# Hold-down clamp with adjustable reach, for welding tables

**Who needs it**
- Welders and fixture builders who press work onto a perforated table. They reset the clamp many times a day, in gloves and without tools.

**What it must do**
- Press down with at least 5,000 N at any setting, without bending permanently.
- Reach 50 to 150 mm out from its standing part, without steps.
- Hold work from thin sheet up to 250 mm high.
- Give 50 mm of free travel at the pressing end for tightening, run through within 15 s.
- Need no more than 200 N of hand force at full load, and stay tight when let go.
- Sit flat on work that slopes by up to 10 degrees.

**What it must fit**
- System 28 tables: holes 28 +0.2 mm with chamfered rims, in a plate 25 mm thick. Nobody can reach under the table.
- The pressing face must be no more than 45 mm across, so that it lands inside channels.

**Limits**
- Mass: 2.5 kg at most, because it is lifted with one hand.
- Surroundings: a dry indoor shop with weld spatter and grinding dust.

**Business**
- 3,000 a year.
- Factory cost: 45 euros at most.

**The maker**
- We are a small maker of metal clamping tools.
- Our lathes cannot swing a long part that is out of balance, so nothing can be turned or threaded on one.

---

## What a 28 mm hole allows

The worst load is 5,000 N upward at 150 mm reach. With a standing rail 28 mm wide, the lever to its axis is 164 mm, so everything down to the table carries 5,000 × 0.164 = 820 N m.

That moment must pass through the hole. Even a solid 27.9 mm pin has a section modulus of only 2,130 mm³, which gives 385 MPa. Structural steel with a yield of 355 MPa would bend. The pieces that carry this moment are therefore 42CrMo4, tempered to 44 HRC, with a yield of about 1,340 MPa.

A nut under the plate would hold the pin down, but nobody can reach it. A plain spigot cocks in the hole instead and grips at the plate's two edges. At the shortest reach this needs a friction coefficient of 25 / (2 × 64) = 0.20, which is no reserve against a loaded clamp jumping out. So the spigot tapers from 20 mm below the table top, grips over 20 mm and needs 20 / (2 × 64) = 0.16. It must stay dry.

I rate the clamp at 5,500 N and 150 mm, which covers the brief's limits.

## Two flat rails instead of round bars

A flat rail 28 × 11 mm with a 9 mm web has a modulus of about 1,290 mm³. The main bending gives 820 / 1.29 = 635 MPa. The arm lies 11 mm behind the upright, and this offset brings the corner to about 730 MPa.

A round bar of equal modulus is 23.6 mm thick. Used for both rails it adds over 0.7 kg, which takes a 2.1 kg clamp over the limit. The flat rail also keeps the arm square.

Both rails are sawn from one drawn profile, which serves the cost aim. Turning upright and collar from one 40 mm bar would start with 3.9 kg of steel.

## Joining the upright to the table

The rail is as wide as the hole, so its lower end is turned and ground to a 24.53 mm tang. This is pressed into a 24.5 mm bore in a separate foot. The spigot is 27.9 mm across and its wall only 1.7 mm, so the tang runs down inside it and backs the wall where the table bears.

A seat in the 40 mm collar keys the rail. An M8 set screw enters 3 mm into the middle of the web, where the main bending stress is low. An R25 blend leads from tang to rail.

The tang is the weakest section, with about 940 mm³. It sees 820 / 0.94 = 870 MPa from the main bending.

## Holding height and reach without steps

Pins or notches would set the reach in steps, and steps in height would use up the screw's travel. A clamping screw would have to press with 5,000 / (2 × 0.20) = 12.5 kN, far beyond a thumb screw. So the load does the locking: it cocks a sliding block on the upright.

A plain block 47 mm high would grip at its ends and need a coefficient of 47 / (2 × 64) = 0.37 at the shortest reach, so it would slip. I put two blunt ridges 10 mm apart in the passage, and the first bite needs only 10 / (2 × 64) = 0.08. Beyond the ridges the walls flare by 2.5 degrees. With 0.2 mm of play the block cocks by about 0.2 / 10, or 1.1 degrees, so the ridges touch first. As the load rises the rail beds on the flares. I estimate a need of about 0.13 at full force and 40 mm reach, and 0.16 in the loosest block.

The arm runs through the same block and bears 40 mm apart. A bought M6 thumb screw with a nylon tip presses upright, arm and back wall together, which holds the setting while the clamp is unloaded.

Both rails need end stops. Without them the arm slides in to 24 mm, where the spigot needs 20 / (2 × 38) = 0.26 and the clamp can lift out as it is tightened. Pulled out to 175 mm, at 5,500 N, the tang reaches about 1,300 MPa, almost without reserve. The arm's tail then ends inside the block and bears only about 30 mm apart. Even with the full 40 mm, one corner of the block would see about 1,240 × 189 / 164 = 1,430 MPa, which is past yield. Three M5 cap screws therefore meet the block with their heads: one in the upright at the 300 mm opening, and two in the arm at 50 and 150 mm. They sit in the middle of the webs, in threads tapped before hardening. With the upright's screw and the one at the arm's tail taken out, block and arm pull off for cleaning.

The block has two crossing passages and rounded walls. Milling it from solid would cost too much machine time, so it is investment cast. Only the bearing faces are broached and the screw's hole tapped.

## Travel, hand force and a screw that stays put

A toggle lever is quick, but its force depends on the work's thickness and its stroke is short. A screw gives force at any point of its travel. M16 × 2 would need 25 turns for 50 mm, about 25 s at one turn a second. A 17 × 5 mm trapezoidal thread needs ten.

Its lead angle is atan(5 / (π × 14.5)) = 6.3 degrees, below a greased friction angle of 7 to 9 degrees, so it holds when let go.

At 5,000 N and 9 degrees the thread takes 5,000 × 7.25 mm × tan 15.3° = 9.9 N m, and the swivel adds 2 to 3 N m. The 100 mm tommy bar slides out until the middle of its end is 78 mm from the axis, so the hand gives about 160 N. Centred, the bar just spins past the upright at 50 mm reach, with about 0.5 mm to spare. In the last 3 mm of downward travel it meets the block there and works in part turns.

## A nut that our lathes can cut

An arm forged in one piece with its nut would need long dies, and we could not thread it. The nut boss is therefore a small forging in weldable S355, bored and threaded first and then welded to the arm. The seam carries only 5,000 × 17.5 mm = 88 N m. The pair is hardened and tempered together after welding, so the thread has 0.47 mm of axial play to outlast the distortion.

## A pad that follows a leaning spindle

Under load the frame leans. With the pad run down 50 mm onto work 250 mm high, the upright bends by 820,000 × 321 / (206,000 × 18,100) = 0.07 rad, or 4 degrees. The arm's bending, its side offset and the play in block and hole bring the total to 7 or 8 degrees. The pad therefore tilts 18 degrees on a ball, which leaves about 10 for the work.

The 11.9 mm ball passes down through the 12.5 mm nut bore. A hidden split ring holds the 38 mm pad on it, so a worn pad changes by hand. Pad and spindle are turned, and the ring is coiled from spring wire.

## Coats for hard steel

Upright, arm and block get zinc flake, which puts no hydrogen into hard steel. The foot is zinc plated and baked. The spindle is blackened.

## Order of assembly

1. Weld the boss to the arm, then harden, temper and coat the pair.
2. Press the upright into the foot and lock the set screw.
3. Lower the block onto the upright and screw in the upright's end stop.
4. Screw the inner end stop into the arm and the spindle into the boss from above, pass the tommy bar through and upset its ends.
5. Put the ring in the pad and snap the pad onto the greased ball.
6. Slide the arm's tail through the block, screw in its outer end stop and fit the thumb screw.

## Check against the brief

- **5,000 N without permanent bending:** to be tested. By estimate, at 150 mm the tang peaks near 1,030 MPa and the worst corner of the block near 1,130, against 1,340.
- **Many loads a day:** not shown. At 5,000 N and 150 mm, each one takes the tang from 0 to about 1,030 MPa inside a press fit, where fretting starts cracks. Its fatigue life must be worked out and proved by repeated full loads. If it falls short, the tang must be shot-peened and tested again.
- **Grip at short reach:** to be tested. The spigot needs 0.16 at 50 mm and must be dry; if it slips, the loaded clamp jumps out. Gripping over 20 mm instead of 25 puts a quarter more force on its wall and the hole, which the test must cover. The block's grip on the zinc flake must be tested too: by estimate it needs up to 0.16 at 40 mm, and less at the end stop's 50.
- **Reach 50 to 150 mm:** met, without steps, between the arm's two end stops.
- **Work up to 250 mm high:** met; from the table top to 300 mm.
- **50 mm of free travel:** to be tested, as the estimate passes by only 4 mm; if it falls short, the spindle's thread must be longer. The screw travels 74 mm. With the pad high and far out, about 20 mm of it goes into taking up play and springing the frame at full force, which leaves 74 − 20 = 54 mm. A spindle 10 mm shorter would leave only 44.
- **Within 15 s:** about 10 s at one turn a second; to be tested, above all at 50 mm reach, where the bar must stay centred to pass the upright.
- **200 N by hand:** met by calculation, about 160 N. Below about 83 mm reach the slid-out bar cannot pass the upright and works in part turns.
- **Stays tight when let go:** met by calculation with normal grease; to be tested under hammering.
- **10 degree slope:** to be tested; about 10 is left at full force with the pad high and far out, and more elsewhere.
- **Pressing face up to 45 mm:** met; 38 mm.
- **System 28 table:** met; the spigot is 27.9 mm across.
- **2.5 kg:** met; 2.1 kg.
- **No tools:** met; one thumb screw and one tommy bar. Only taking out the end stops for cleaning needs a hex key. Use in gloves is to be tested, above all where the bar's end just clears the upright.
- **Spatter and dust:** to be tested. The thread is open and must be brushed.
- **45 euros:** not costed yet; this must be done for 3,000 a year before release. The shared rail profile, the cast block and the small forging serve it.

Two more weak spots remain. At 5,500 N and 150 mm the tang peaks near 1,030 × 1.1 = 1,130 MPa, and the block's worst corner sees about 1,130 × 1.1 = 1,240 MPa, by estimate only 7% below yield, so the load test must go up to 5,500 N. In the tightest blocks the ridges bed in slightly, and so does the foot's thin wall where it is pinched between tang and table. This second one stays open: the load test must show that the bedding stops and that the foot still lifts out freely. If not, ridges and wall must be made harder.

No clamp may be sold before the spigot, the block's grip, the tang's life and the end stops are tested, nor before the test shows the full 50 mm of free travel.

design.py (build123d, millimetres) builds the pieces and their assembly, and ends with product, the parts list, where each made piece names the folder of its shop programs. Its other words: bodies: what moves as one, the first standing still; joins: how the copies of a body hold; joints: a tree, each at 0 in the pose drawn; after: joints that move first; holds_by: the pair that keeps a setting, or hand, or load; flexible: thin and springy; stops: copies that meet at the end of a range; order: each copy with the way it comes from, and how far; show: about six seconds of the product at work; stands: false if it is held, hung or bolted down; mounted: what a wall, door or bench holds; set: formed after fitting; comes_out: pulls right out; carries: the load of its use; yearly: how many are made in a year; spec: the ratings, loads, sizes and flows of such a product; lead: screwed in along its way.

FILE: design.py
"""Hold-down clamp with adjustable reach, for welding tables with 28 mm holes."""
from math import cos, radians, sin, tan

from build123d import *


# Drawn profile of both rails
RAIL_W, RAIL_T, RAIL_R = 28, 11, 3
WEB_W, LEDGE_W = 12, 17.5
WEB_T, LEDGE_T, STEP_ANGLE = 9, 10, 50
PLAY = 0.2  # in the block, on rails drawn to h9
PASSAGE_W, PASSAGE_T = RAIL_W + PLAY, RAIL_T + 2 * PLAY

# Foot: spigot for a system 28 welding table (holes 28 +0.2, plate 25); spigot and bore are ground
SPIGOT_D, SPIGOT_L, SPIGOT_LEAD = 27.9, 28.5, 0.8
SPIGOT_GRIP = 20  # below this length the spigot tapers by its lead, steeper than it can cock in the hole
SPIGOT_ROOT = 0.6  # lies in the chamfer of the table's hole
COLLAR_D, COLLAR_H = 40, 12
EDGE = 0.5
BORE_D, BORE_L = 24.5, SPIGOT_L  # round, from below
THROAT_D, THROAT_R = 25.4, 0.5  # oblong, between bore and seat
SEAT_W, SEAT_T, SEAT_DEPTH = RAIL_W + 0.05, RAIL_T + 0.1, 8  # steadies and keys the rail in the collar
FOOT_H = SPIGOT_L + COLLAR_H
GRUB_D, GRUB_L, GRUB_KEY = 8, 16, 4  # ISO 4026 M8
GRUB_Z = SPIGOT_L + COLLAR_H / 2

# Upright: z = 0 at the top of the collar. The pressed tang backs the spigot's wall wherever the table bears on it
HEIGHT = 396
UPRIGHT_L, TOP_CHAMFER = HEIGHT - FOOT_H, 1
TANG_D, TANG_L, TANG_LEAD = BORE_D + 0.03, 38, 1
BLEND_Z, BLEND_R, BLEND_ARC = -12.5, 25, 25  # one arc from the tang out to the full rail
SPOT_D, SPOT_Y = 8.2, 3 - WEB_T / 2  # recess for the foot screw's tip
SPOT_Z = GRUB_Z - FOOT_H

# Cross block: origin on the upright's axis, level with the arm's
BLOCK_W, BLOCK_TOP, BLOCK_BOTTOM, BLOCK_R = 46, 22, -25, 1.5
BLOCK_FRONT, BLOCK_BACK = -14, 25
BEVEL_H, CHIN_Z, BEVEL_DEPTH = 9.5, -21, 4.5
HEEL_W, HEEL_H = 7, 2.5  # the lower corners slope
# Cocked by the load, the block bites on two blunt ridges. As the load rises the rail beds on the flares beyond them,
# which are steeper than the loosest block can cock
BITE, BITE_Z, FLARE = 10, -9, 2.5  # spacing and middle of the ridges, degrees of flare
RELIEF = 3  # behind the upright, so that the passages cross without feather edges
FLARE_W, FLARE_T = PASSAGE_W * cos(radians(FLARE)) - BITE * sin(radians(FLARE)), RAIL_T + PLAY + RELIEF
ARM_Y = RAIL_T  # the rails lie on each other, and the thumb screw clamps both against the back wall
STRAP_Y = ARM_Y - PLAY  # middle of the arm's passage
LEAD_L, LEAD_ANGLE = 3, 15  # cast lead-in at both of its mouths: the arm bears well inside the block's faces
KNOB_Z = 6
KNOB_THREAD, KNOB_L, KNOB_D, KNOB_DISC, KNOB_H, KNOB_COLLAR, KNURLS = 6, 10, 24, 5, 15, 12, 69  # DIN 464 M6
TIP_D, TIP_OUT = 4, 2  # nylon: it gives as the block cocks, and stays tight

# Arm and nut boss: origin on the spindle's axis, level with the arm's
ARM_L, TAIL_CHAMFER = 200, 0.8
BOSS_D, BOSS_TOP, BOSS_BOTTOM, BOSS_CHAMFER = 25, 10.5, -17.5, 2
SEAM = [(-15.5, 10), (-17.5, -2), (-15.5, -RAIL_W / 2)]  # arc in which the neck nests in the rail
NOSE_X = -20
WELD_ROOT = 2  # land between the rail's two 45 degree weld bevels; their beads are left off
NECK_X, NECK_T, NECK_TOP, NECK_BOTTOM, DRAFT = -7, 18.5, 8.5, -17, 5

# Trapezoidal thread 17 x 5, right hand, greased, with the flanks of ISO 2901; cut instead of rolled
THREAD_D, CORE_D, PITCH, THREAD_ANGLE = 17, 12, 5, 30
NUT_MAJOR, NUT_BORE = THREAD_D + 0.5, CORE_D + 0.5
ROOT_W, NUT_ROOT_W = 1.8, 2.2  # the nut is cut before welding, with play that outlasts weld, quench and coat
NUT_MOUTH_D, NUT_MOUTH_H = 18, 1.5
RECESS_D, RECESS_H = 19, 6  # under the nut, for the pad's crown; its rim ends the upward travel

# Spindle: origin at the ball's centre
BALL_D, WAIST_D, WAIST_Z = 11.9, 7.5, 7
CORE_Z, CREST_FROM, CREST_TO, HEAD_Z = 14, 17, 98, 104
GROOVE_Z, TURNS = 12, 19
HEAD_D, SPINDLE_TOP, HEAD_CHAMFER = 14.5, 137.5, 2
CROSS_D, CROSS_Z = 7.8, 120

# Tommy bar
BAR_D, BAR_L, BULB_D, BULB_L = 7.5, 100, 9.5, 10  # the ends are upset after fitting

# Pad: z = 0 on its sole
PAD_D, PAD_H, PAD_RIM, PAD_DISC, PAD_R = 38, 18, 3, 4, 1
SOCKET_D, SOCKET_FILLET, SHOULDER_Z, SHOULDER_R, CROWN_D = 21, 1.5, 14.5, 4, 15
CUP_D, CUP_APEX, CUP_ANGLE, MOUTH_D = 12, 4, 118, 14
RING_D, RING_WIRE, RING_ARC, RING_Z = 12.7, 1.4, 315, 13
RING_GROOVE_D, RING_GROOVE_W = 14.8, 1  # the ring spreads into it as the ball enters
ROOF = 0.55  # the groove's 45 degree roof wedges the ring shut against a pull
BALL_H = CUP_APEX + BALL_D / 2 / sin(radians(CUP_ANGLE / 2))

# Setting and ratings
ARM_Z, SPINDLE_X, BALL_Z, BAR_SHIFT = 192, 150, 146, -16
LEAST_REACH, REACH, FORCE = 50, 150, 5500  # reach is counted from the upright's edge

# End stops: M5 cap screws in the middle of the rails' webs, whose heads meet the block
STOP_D, STOP_L, STOP_HEAD_D, STOP_HEAD_H, STOP_KEY = 5, 8, 8.5, 5, 4
STOP_Z = UPRIGHT_L - 8  # on the upright
STOP_IN = (BLOCK_W + STOP_HEAD_D) / 2 - RAIL_W / 2 - LEAST_REACH  # on the arm, from the spindle's axis
STOP_OUT = -(BLOCK_W + STOP_HEAD_D) / 2 - RAIL_W / 2 - REACH

UP = (Align.CENTER, Align.CENTER, Align.MIN)
DOWN = (Align.CENTER, Align.CENTER, Align.MAX)


def rail_section():
    with BuildSketch() as section:
        RectangleRounded(RAIL_W, RAIL_T, RAIL_R)
        for width, thickness in ((LEDGE_W, LEDGE_T), (WEB_W, WEB_T)):
            mouth = width + (RAIL_T - thickness) / tan(radians(STEP_ANGLE))
            with PolarLocations(0, 2):
                Polygon((-width / 2, thickness / 2), (width / 2, thickness / 2), (mouth / 2, RAIL_T / 2),
                        (-mouth / 2, RAIL_T / 2), align=None, mode=Mode.SUBTRACT)
    return section.sketch


def thread_turn(root_d, root_w, open_d):
    """One turn of the thread's groove, rising from z = 0 on the -x side."""
    open_w = root_w + abs(open_d - root_d) * tan(radians(THREAD_ANGLE / 2))
    with BuildPart() as turn:
        with BuildLine() as path:
            Helix(PITCH, PITCH, root_d / 2)
        with BuildSketch(Plane.XZ):
            Polygon((root_d / 2, -root_w / 2), (open_d / 2, -open_w / 2), (open_d / 2, open_w / 2),
                    (root_d / 2, root_w / 2), align=None)
        sweep(path=path.line, is_frenet=True)
    return Rot(Z=180) * turn.part


def foot_throat():
    with BuildSketch() as throat:
        Circle(THROAT_D / 2)
        Rectangle(SEAT_W, SEAT_T, mode=Mode.INTERSECT)
        fillet(throat.vertices().filter_by(lambda v: abs(v.Y) > THROAT_R), THROAT_R)
    return throat.sketch


def make_foot():
    with BuildPart() as foot:
        Cone(SPIGOT_D / 2 - SPIGOT_LEAD, SPIGOT_D / 2, SPIGOT_L - SPIGOT_GRIP, align=UP)
        with Locations((0, 0, SPIGOT_L)):
            Cylinder(SPIGOT_D / 2, SPIGOT_GRIP, align=DOWN)
        with Locations((0, 0, FOOT_H)):
            Cylinder(COLLAR_D / 2, COLLAR_H, align=DOWN)
        chamfer(foot.edges().filter_by(GeomType.CIRCLE).group_by(SortBy.RADIUS)[-1], EDGE)
        fillet(foot.edges().filter_by(GeomType.CIRCLE).sort_by_distance((0, 0, SPIGOT_L))[0], SPIGOT_ROOT)
        Cylinder(BORE_D / 2, BORE_L, align=UP, mode=Mode.SUBTRACT)
        extrude(Pos(Z=BORE_L) * foot_throat(), COLLAR_H, mode=Mode.SUBTRACT)
        with BuildSketch(Plane.XY.offset(FOOT_H)):
            RectangleRounded(SEAT_W, SEAT_T, RAIL_R)
        extrude(amount=-SEAT_DEPTH, mode=Mode.SUBTRACT)
        with BuildSketch(Plane.XZ), Locations((0, GRUB_Z)):
            Circle(GRUB_D / 2)
        extrude(amount=COLLAR_D, mode=Mode.SUBTRACT)
    return foot.part


def tang_profile():
    """Radius and height: lead-in, tang, and the blend that runs out inside the foot's seat."""
    r = TANG_D / 2
    with BuildLine() as profile:
        Polyline((r - EDGE, -TANG_L), (r, TANG_LEAD - TANG_L), (r, BLEND_Z))
        JernArc((r, BLEND_Z), (0, 1), BLEND_R, -BLEND_ARC)
    return profile.edges().sort_by(Axis.Y)


def make_upright():
    tang = tang_profile()
    with BuildPart() as upright:
        with BuildSketch(Plane.XY.offset(-TANG_L)):
            add(rail_section())
        extrude(amount=TANG_L + UPRIGHT_L)
        with BuildSketch(Plane.XZ):
            with BuildLine():
                add(tang)
                Polyline(tang[0] @ 0, (RAIL_W, -TANG_L), (RAIL_W, 0), tang[-1] @ 1)
            make_face()
            with Locations((RAIL_W / 2 - TOP_CHAMFER, UPRIGHT_L)):
                Polygon((0, 0), (RAIL_R, -RAIL_R), (RAIL_R, 0), align=None)
        revolve(mode=Mode.SUBTRACT)
        with BuildSketch(Plane.XZ.offset(-SPOT_Y)), Locations((0, SPOT_Z)):
            Circle(SPOT_D / 2)
        extrude(amount=RAIL_T, mode=Mode.SUBTRACT)
        with BuildSketch(Plane.XZ), Locations((0, STOP_Z)):
            Circle(STOP_D / 2)
        extrude(amount=RAIL_T, both=True, mode=Mode.SUBTRACT)
    return upright.part


def strap_lead_in():
    """At the mouth on the spindle's side; it runs on inward through the broach's stock."""
    with BuildPart() as lead:
        with BuildSketch(Plane.YZ.offset(BLOCK_W / 2)), Locations((STRAP_Y, 0)):
            RectangleRounded(PASSAGE_T, PASSAGE_W, RAIL_R)
            offset(amount=LEAD_L * tan(radians(LEAD_ANGLE)))
        extrude(amount=-2 * LEAD_L, taper=LEAD_ANGLE)
    return lead.part


def block_casting(stock=0):
    """The block with its two passages, which open into each other; stock may be left in them for the broach."""
    lead = strap_lead_in()
    with BuildPart() as block:
        with BuildSketch(Plane.YZ):
            Polygon((-RAIL_R, BLOCK_BOTTOM), (BLOCK_BACK, BLOCK_BOTTOM), (BLOCK_BACK, BLOCK_TOP), (BLOCK_FRONT, BLOCK_TOP),
                    (BLOCK_FRONT, BLOCK_BOTTOM + BEVEL_H), (BLOCK_FRONT + BEVEL_DEPTH, CHIN_Z), align=None)
        extrude(amount=BLOCK_W / 2, both=True)
        with BuildSketch(Plane.XZ):
            with Locations((BLOCK_W / 2, BLOCK_BOTTOM)):
                Polygon((-HEEL_W, 0), (0, 0), (0, HEEL_H), align=None)
            mirror(about=Plane.YZ)
        extrude(amount=BLOCK_W, both=True, mode=Mode.SUBTRACT)
        fillet(block.edges(), BLOCK_R)
        with BuildSketch(Plane.YZ), Locations((STRAP_Y - stock / 2, 0)):
            RectangleRounded(PASSAGE_T - stock, PASSAGE_W - 2 * stock, RAIL_R)
        with BuildSketch(), Locations((0, (RELIEF + stock) / 2)):
            RectangleRounded(PASSAGE_W - 2 * stock, PASSAGE_T + RELIEF - stock, RAIL_R)
        extrude(amount=BLOCK_W, both=True, mode=Mode.SUBTRACT)
        add(lead, mode=Mode.SUBTRACT)
        mirror(lead, Plane.YZ, mode=Mode.SUBTRACT)
    return block.part


def make_cross_block():
    with BuildPart() as block:
        add(block_casting())
        # A narrower, slanted passage leaves the flares, above on the spindle's side and below on the tail's
        with BuildSketch(Location((0, RELIEF / 2, BITE_Z), (0, FLARE, 0))):
            RectangleRounded(FLARE_W, FLARE_T, RAIL_R)
        extrude(amount=BLOCK_W, both=True, mode=Mode.SUBTRACT)
        with BuildSketch(Plane.XZ), Locations((0, KNOB_Z)):
            Circle(KNOB_THREAD / 2)
        extrude(amount=-BLOCK_FRONT, mode=Mode.SUBTRACT)
    return block.part


def make_arm():
    seam = Edge.make_three_point_arc(*SEAM)
    with BuildPart() as arm:
        Box(ARM_L, RAIL_T, RAIL_W, align=(Align.MAX, Align.CENTER, Align.CENTER))
        chamfer(arm.faces().sort_by(Axis.X)[0].edges(), TAIL_CHAMFER)
        with BuildSketch(Plane.YZ):
            add(rail_section(), rotation=90)
        extrude(amount=-ARM_L, mode=Mode.INTERSECT)
        with BuildSketch(Plane.XZ):
            with BuildLine():
                add(seam)
                Polyline(SEAM[-1], (0, -RAIL_W / 2), (0, RAIL_W / 2), (NOSE_X, RAIL_W / 2), SEAM[0])
            make_face()
        extrude(amount=RAIL_T, both=True, mode=Mode.SUBTRACT)
        with Locations(Plane.XZ.offset(WELD_ROOT / 2)), Locations(seam.arc_center):
            bevel = Cone(seam.radius, seam.radius + RAIL_T, RAIL_T, align=UP, mode=Mode.SUBTRACT)
        mirror(bevel, Plane.XZ, mode=Mode.SUBTRACT)
        with BuildSketch(Plane.XZ), Locations((STOP_IN, 0), (STOP_OUT, 0)):
            Circle(STOP_D / 2)
        extrude(amount=RAIL_T, both=True, mode=Mode.SUBTRACT)
    return arm.part


def boss_neck():
    """Flares from the rail's web to the barrel."""
    with BuildPart() as neck:
        with BuildSketch(Plane.XZ):
            with BuildLine():
                ThreePointArc(*SEAM)
                Polyline(SEAM[-1], (NECK_X, NECK_BOTTOM), (NECK_X, NECK_TOP), SEAM[0])
            make_face()
        extrude(amount=NECK_T / 2, both=True, taper=DRAFT)
        with BuildSketch():
            Polygon((SEAM[1][0], -WEB_T / 2), (NECK_X, -NECK_T / 2), (NECK_X, NECK_T / 2), (SEAM[1][0], WEB_T / 2), align=None)
        extrude(amount=RAIL_W, both=True, mode=Mode.INTERSECT)
    return neck.part


def make_nut_boss():
    groove, floor = thread_turn(NUT_MAJOR, NUT_ROOT_W, CORE_D), BOSS_BOTTOM + RECESS_H
    with BuildPart() as boss:
        with Locations((0, 0, BOSS_BOTTOM)):
            Cylinder(BOSS_D / 2, BOSS_TOP - BOSS_BOTTOM, align=UP)
        chamfer(boss.edges().filter_by(GeomType.CIRCLE), BOSS_CHAMFER)
        add(boss_neck())
        with BuildSketch(Plane.XZ):
            Polygon((0, BOSS_BOTTOM), (RECESS_D / 2, BOSS_BOTTOM), (RECESS_D / 2, floor), (NUT_BORE / 2, floor + NUT_MOUTH_H),
                    (NUT_BORE / 2, BOSS_TOP - NUT_MOUTH_H), (NUT_MOUTH_D / 2, BOSS_TOP), (0, BOSS_TOP), align=None)
        revolve(mode=Mode.SUBTRACT)
        heights = [BALL_Z - ARM_Z + GROOVE_Z + (k + 0.5) * PITCH for k in range(TURNS)]
        for z in [z for z in heights if floor - 1.5 * PITCH < z < BOSS_TOP + PITCH / 2]:
            add(Pos(Z=z) * groove, mode=Mode.SUBTRACT)
    return boss.part


def make_spindle():
    groove = thread_turn(CORE_D, ROOT_W, NUT_MAJOR)
    with BuildPart() as spindle:
        with BuildSketch(Plane.XZ):
            Polygon((0, 0), (WAIST_D / 2, 0), (WAIST_D / 2, WAIST_Z), (CORE_D / 2, CORE_Z), (THREAD_D / 2, CREST_FROM),
                    (THREAD_D / 2, CREST_TO), (HEAD_D / 2, HEAD_Z), (HEAD_D / 2, SPINDLE_TOP), (0, SPINDLE_TOP), align=None)
        revolve()
        chamfer(spindle.edges().sort_by(Axis.Z)[-1], HEAD_CHAMFER)
        Sphere(BALL_D / 2)
        with BuildSketch(Plane.YZ), Locations((0, CROSS_Z)):
            Circle(CROSS_D / 2)
        extrude(amount=HEAD_D, both=True, mode=Mode.SUBTRACT)
        for k in range(TURNS):
            add(Pos(Z=GROOVE_Z + k * PITCH) * groove, mode=Mode.SUBTRACT)
    return spindle.part


def make_tommy_bar():
    end, r = BAR_L / 2, BAR_D / 2
    with BuildPart() as bar:
        with BuildSketch():
            with BuildLine():
                Polyline((end - BULB_L, r), (0, r), (0, 0), (end, 0), (end, r))
                ThreePointArc((end, r), (end - BULB_L / 2, BULB_D / 2), (end - BULB_L, r))
            make_face()
            mirror(about=Plane.YZ)
        revolve(axis=Axis.X)
    return bar.part


def pad_outline():
    """Half of the pad's section, as radius and height."""
    with BuildSketch() as outline:
        Polygon((0, 0), (PAD_D / 2, 0), (PAD_D / 2, PAD_RIM), (SOCKET_D / 2, PAD_DISC), (SOCKET_D / 2, SHOULDER_Z),
                (CROWN_D / 2, PAD_H), (0, PAD_H), align=None)
        fillet(outline.vertices().group_by(Axis.X)[-1], PAD_R)
        fillet(outline.vertices().sort_by_distance((SOCKET_D / 2, PAD_DISC))[0], SOCKET_FILLET)
        fillet(outline.vertices().sort_by_distance((SOCKET_D / 2, SHOULDER_Z))[0], SHOULDER_R)
    return outline.sketch


def make_pad():
    cone_z = CUP_APEX + CUP_D / 2 / tan(radians(CUP_ANGLE / 2))
    r, floor = RING_GROOVE_D / 2, RING_Z - RING_GROOVE_W
    with BuildPart() as pad:
        with BuildSketch(Plane.XZ):
            add(pad_outline())
            Polygon((0, CUP_APEX), (CUP_D / 2, cone_z), (CUP_D / 2, floor), (r, floor), (r, RING_Z), (r - ROOF, RING_Z + ROOF),
                    (MOUTH_D / 2, PAD_H), (0, PAD_H), align=None, mode=Mode.SUBTRACT)
        revolve()
    return pad.part


def make_pad_ring():
    with BuildPart() as ring:
        with BuildSketch(Plane.XZ), Locations((RING_D / 2, 0)):
            Circle(RING_WIRE / 2)
        revolve(revolution_arc=RING_ARC)
    return ring.part


def make_thumb_screw():
    with BuildPart() as screw:
        with Locations((0, 0, KNOB_H)):
            Cylinder(KNOB_D / 2, KNOB_DISC, align=DOWN)
            chamfer(screw.edges().filter_by(GeomType.CIRCLE), EDGE)
            with PolarLocations(KNOB_D / 2, KNURLS):
                Box(EDGE, EDGE, KNOB_DISC, rotation=(0, 0, 45), align=DOWN, mode=Mode.SUBTRACT)
        Cylinder(KNOB_COLLAR / 2, KNOB_H, align=UP)
        Cylinder(KNOB_THREAD / 2, KNOB_L, align=DOWN)
        chamfer(screw.edges().sort_by(Axis.Z)[0], EDGE)
        with Locations((0, 0, -KNOB_L)):
            Cylinder(TIP_D / 2, 2 * TIP_OUT, mode=Mode.SUBTRACT)
    return screw.part


def make_thumb_screw_tip():
    with BuildPart() as tip:
        Cylinder(TIP_D / 2, 2 * TIP_OUT)
    return tip.part


def make_end_stop():
    with BuildPart() as screw:
        Cylinder(STOP_HEAD_D / 2, STOP_HEAD_H, align=UP)
        Cylinder(STOP_D / 2, STOP_L, align=DOWN)
        chamfer(screw.edges().sort_by(Axis.Z)[0], EDGE)
        with BuildSketch(Plane.XY.offset(STOP_HEAD_H)):
            RegularPolygon(STOP_KEY / 2, 6, major_radius=False)
        extrude(amount=-STOP_HEAD_H / 2, mode=Mode.SUBTRACT)
    return screw.part


def make_foot_screw():
    with BuildPart() as screw:
        Cylinder(GRUB_D / 2, GRUB_L, align=DOWN)
        chamfer(screw.edges().filter_by(GeomType.CIRCLE), EDGE)
        with BuildSketch():
            RegularPolygon(GRUB_KEY / 2, 6, major_radius=False)
        extrude(amount=-1.5 * GRUB_KEY, mode=Mode.SUBTRACT)
    return screw.part


if __name__ == "__main__":
    assembly = Compound(children=[
        Location((0, 0, 0)) * make_foot(),  # Foot-1
        Location((0, 0, FOOT_H)) * make_upright(),  # Upright-1
        Location((0, SPOT_Y - GRUB_L, GRUB_Z), (90, 0, 0)) * make_foot_screw(),  # Foot screw-1
        Location((0, 0, ARM_Z)) * make_cross_block(),  # Cross block-1
        Location((0, -WEB_T / 2 - TIP_OUT - KNOB_L, ARM_Z + KNOB_Z), (90, 0, 0)) * make_thumb_screw(),  # Thumb screw-1
        Location((0, -WEB_T / 2 - TIP_OUT, ARM_Z + KNOB_Z), (90, 0, 0)) * make_thumb_screw_tip(),  # Thumb screw tip-1
        Location((SPINDLE_X, ARM_Y, ARM_Z)) * make_arm(),  # Arm-1
        Location((SPINDLE_X, ARM_Y, ARM_Z)) * make_nut_boss(),  # Nut boss-1
        Location((SPINDLE_X, ARM_Y, BALL_Z)) * make_spindle(),  # Spindle-1
        Location((SPINDLE_X + BAR_SHIFT, ARM_Y, BALL_Z + CROSS_Z)) * make_tommy_bar(),  # Tommy bar-1
        Location((SPINDLE_X, ARM_Y, BALL_Z - BALL_H)) * make_pad(),  # Pad-1
        Location((SPINDLE_X, ARM_Y, BALL_Z - BALL_H + RING_Z)) * make_pad_ring(),  # Pad ring-1
        Location((0, -WEB_T / 2, FOOT_H + STOP_Z), (90, 0, 0)) * make_end_stop(),  # End stop-1
        Location((SPINDLE_X + STOP_IN, ARM_Y + WEB_T / 2, ARM_Z), (-90, 0, 0)) * make_end_stop(),  # End stop-2
        Location((SPINDLE_X + STOP_OUT, ARM_Y + WEB_T / 2, ARM_Z), (-90, 0, 0)) * make_end_stop(),  # End stop-3
    ])

SCREW_DOWN, SCREW_UP = -3630, 1710  # degrees, until the thread runs out and until the pad meets the boss
LOWEST = FOOT_H - ARM_Z - BLOCK_BOTTOM  # over a table, with the spindle screwed up
HIGHEST = FOOT_H + STOP_Z - STOP_HEAD_D / 2 - BLOCK_TOP - ARM_Z  # opens to 300 over the table, with the spindle screwed up
SHORTEST, LONGEST = RAIL_W / 2 + LEAST_REACH - SPINDLE_X, RAIL_W / 2 + REACH - SPINDLE_X
BAR_FREE = (BAR_L - HEAD_D) / 2 - BULB_L
THUMB_SCREW = "knurled thumb screw M6 x 10 with nylon tip, with collar, head 24 x 15"

product = {
    "name": "Welding table clamp with adjustable reach",
    "yearly": 3000,
    "pieces": {
        "Foot": {"folder": "foot", "material": "alloy steel 42CrMo4", "finish": "zinc steel"},
        "Upright": {"folder": "upright", "material": "alloy steel 42CrMo4", "finish": "zinc steel"},
        "Cross block": {"folder": "cross_block", "material": "alloy steel 42CrMo4", "finish": "zinc steel"},
        "Arm": {"folder": "arm", "material": "alloy steel 42CrMo4", "finish": "zinc steel"},
        "Nut boss": {"folder": "nut_boss", "material": "structural steel S355", "finish": "zinc steel"},
        "Spindle": {"folder": "spindle", "material": "alloy steel 42CrMo4", "finish": "blackened steel"},
        "Tommy bar": {"folder": "tommy_bar", "material": "alloy steel 42CrMo4", "finish": "zinc steel", "set": True},
        "Pad": {"folder": "pad", "material": "steel C45", "finish": "zinc steel"},
        "Pad ring": {"folder": "pad_ring", "material": "spring steel", "finish": "blackened steel", "flexible": True},
        "Thumb screw": {"bought": THUMB_SCREW, "material": "steel", "finish": "blackened steel", "grams": 28,
                        "threads": [{"male": True, "d": KNOB_THREAD, "pitch": 1, "from": [0, 0, 0], "to": [0, 0, -KNOB_L]}]},
        "Thumb screw tip": {"bought": THUMB_SCREW, "material": "pa66", "finish": "white nylon", "grams": 0.06},
        "Foot screw": {"bought": "ISO4026 M8x16", "finish": "blackened steel"},
        "End stop": {"bought": "socket head cap screw M5 x 8", "material": "steel", "finish": "blackened steel", "grams": 3,
                     "threads": [{"male": True, "d": STOP_D, "pitch": 0.8, "from": [0, 0, 0], "to": [0, 0, -STOP_L]}]},
    },
    "bodies": {
        "post": ["Foot-1", "Upright-1", "Foot screw-1", "End stop-1"],
        "block": ["Cross block-1"],
        "knob": ["Thumb screw-1", "Thumb screw tip-1"],
        "arm": ["Arm-1", "Nut boss-1", "End stop-2", "End stop-3"],
        "spindle": ["Spindle-1"],
        "bar": ["Tommy bar-1"],
        "pad": ["Pad-1", "Pad ring-1"],
    },
    "joins": [
        ["Upright-1", "Foot-1", "press"],  # the foot screw, with thread locker, clamps and pins it as well
        ["Nut boss-1", "Arm-1", "weld"],  # MAG, right through from both bevels, preheated, before tempering
        ["Pad ring-1", "Pad-1", "snap"],  # sprung into its groove, where it floats and can turn
    ],
    "joints": [
        # Height and reach end at their rated values, on the end stops; with these out, block and arm pull off
        {"name": "height", "type": "slide", "on": "post", "moves": "block", "at": [0, 0, ARM_Z], "axis": [0, 0, 1],
         "range": [LOWEST, HIGHEST], "after": {"lock": 180},
         "holds_by": ["Thumb screw tip-1", "Upright-1"]},  # while unloaded; under load the block cocks on the upright
        {"name": "lock", "type": "screw", "on": "block", "moves": "knob", "at": [0, BLOCK_FRONT, ARM_Z + KNOB_Z],
         "axis": [0, -1, 0], "pitch": 1, "range": [0, 360 * KNOB_L], "comes_out": True},
        {"name": "reach", "type": "slide", "on": "block", "moves": "arm", "at": [0, ARM_Y, ARM_Z], "axis": [1, 0, 0],
         "range": [SHORTEST, LONGEST], "after": {"lock": 180},
         "holds_by": ["Upright-1", "Arm-1"]},  # pressed together by the thumb screw; under load the arm cocks in the block
        {"name": "screw", "type": "screw", "on": "arm", "moves": "spindle", "at": [SPINDLE_X, ARM_Y, ARM_Z], "axis": [0, 0, 1],
         "pitch": PITCH, "range": [SCREW_DOWN, SCREW_UP]},
        {"name": "bar", "type": "slide", "on": "spindle", "moves": "bar", "at": [SPINDLE_X, ARM_Y, BALL_Z + CROSS_Z],
         "axis": [1, 0, 0], "range": [-BAR_FREE - BAR_SHIFT, BAR_FREE - BAR_SHIFT]},  # it also spins in its hole
        {"name": "swivel", "type": "ball", "on": "spindle", "moves": "pad", "at": [SPINDLE_X, ARM_Y, BALL_Z],
         "axis": [0, 0, 1], "range": [-18, 18]},  # a pull of some 70 N takes the pad off its greased ball
    ],
    "stops": [
        {"joint": "height", "at": LOWEST, "between": ["Cross block-1", "Foot-1"]},
        {"joint": "height", "at": HIGHEST, "between": ["Cross block-1", "End stop-1"]},
        {"joint": "reach", "at": SHORTEST, "between": ["End stop-2", "Cross block-1"]},
        {"joint": "reach", "at": LONGEST, "between": ["End stop-3", "Cross block-1"]},
        {"joint": "screw", "at": SCREW_UP, "between": ["Pad-1", "Nut boss-1"]},
    ],
    "order": [
        {"put": ["Foot-1"]},
        {"put": ["Upright-1"], "from": [0, 0, 1], "travel": 45},
        {"put": ["Foot screw-1"], "from": [0, -1, 0], "travel": 20},
        {"put": ["Cross block-1"], "from": [0, 0, 1], "travel": 235},
        {"put": ["End stop-1"], "from": [0, -1, 0], "travel": 15},
        {"group": "pad", "steps": [{"put": ["Pad-1"]}, {"put": ["Pad ring-1"], "from": [0, 0, 1], "travel": 10}]},
        {"group": "arm", "steps": [
            {"put": ["Arm-1"]},
            {"put": ["Nut boss-1"], "from": [1, 0, 0], "travel": 10},
            {"put": ["End stop-2"], "from": [0, 1, 0], "travel": 15},
            {"put": ["Spindle-1"], "from": [0, 0, 1], "travel": 70, "lead": PITCH, "at": [SPINDLE_X, ARM_Y, ARM_Z]},
            {"put": ["Tommy bar-1"], "from": [-1, 0, 0], "travel": 55},
            {"put": ["@pad"], "from": [0, 0, -1], "travel": 20}]},
        {"put": ["@arm"], "from": [1, 0, 0], "travel": 105},
        {"put": ["End stop-3"], "from": [0, 1, 0], "travel": 15},
        {"put": ["Thumb screw-1", "Thumb screw tip-1"], "from": [0, -1, 0], "travel": 15},
    ],
    "show": [
        {"move": {"lock": 360}, "seconds": 0.6},
        {"move": {"reach": -45}, "seconds": 1},
        {"move": {"height": -60}, "seconds": 1},
        {"move": {"lock": 0}, "seconds": 0.6},
        {"move": {"screw": -2520}, "seconds": 3},
    ],
    # Full force at full reach works the upright at 0.6 of its yield and its tang's root at 0.85; at a reach of 135, at 0.55 and 0.75
    "carries": [{"on": ["Pad-1"], "newtons": FORCE, "way": [0, 0, 1]}],
    "stands": False,
    "mounted": ["Foot-1"],
    "spec": {
        "mates": [["Foot-1", "weld bolt 28"]],
        "size": [ARM_L + BAR_L / 2 + BAR_SHIFT, None, HEIGHT],
        "grams": 2120,
        "work": [{"drive": "screw", "by": "hand", "out": "screw", "travel": 70, "newtons": FORCE}],  # mm and N at the pad
        "loads": [{"on": "Nut boss-1", "newtons": FORCE, "way": [0, 0, 1]}],
    },
}
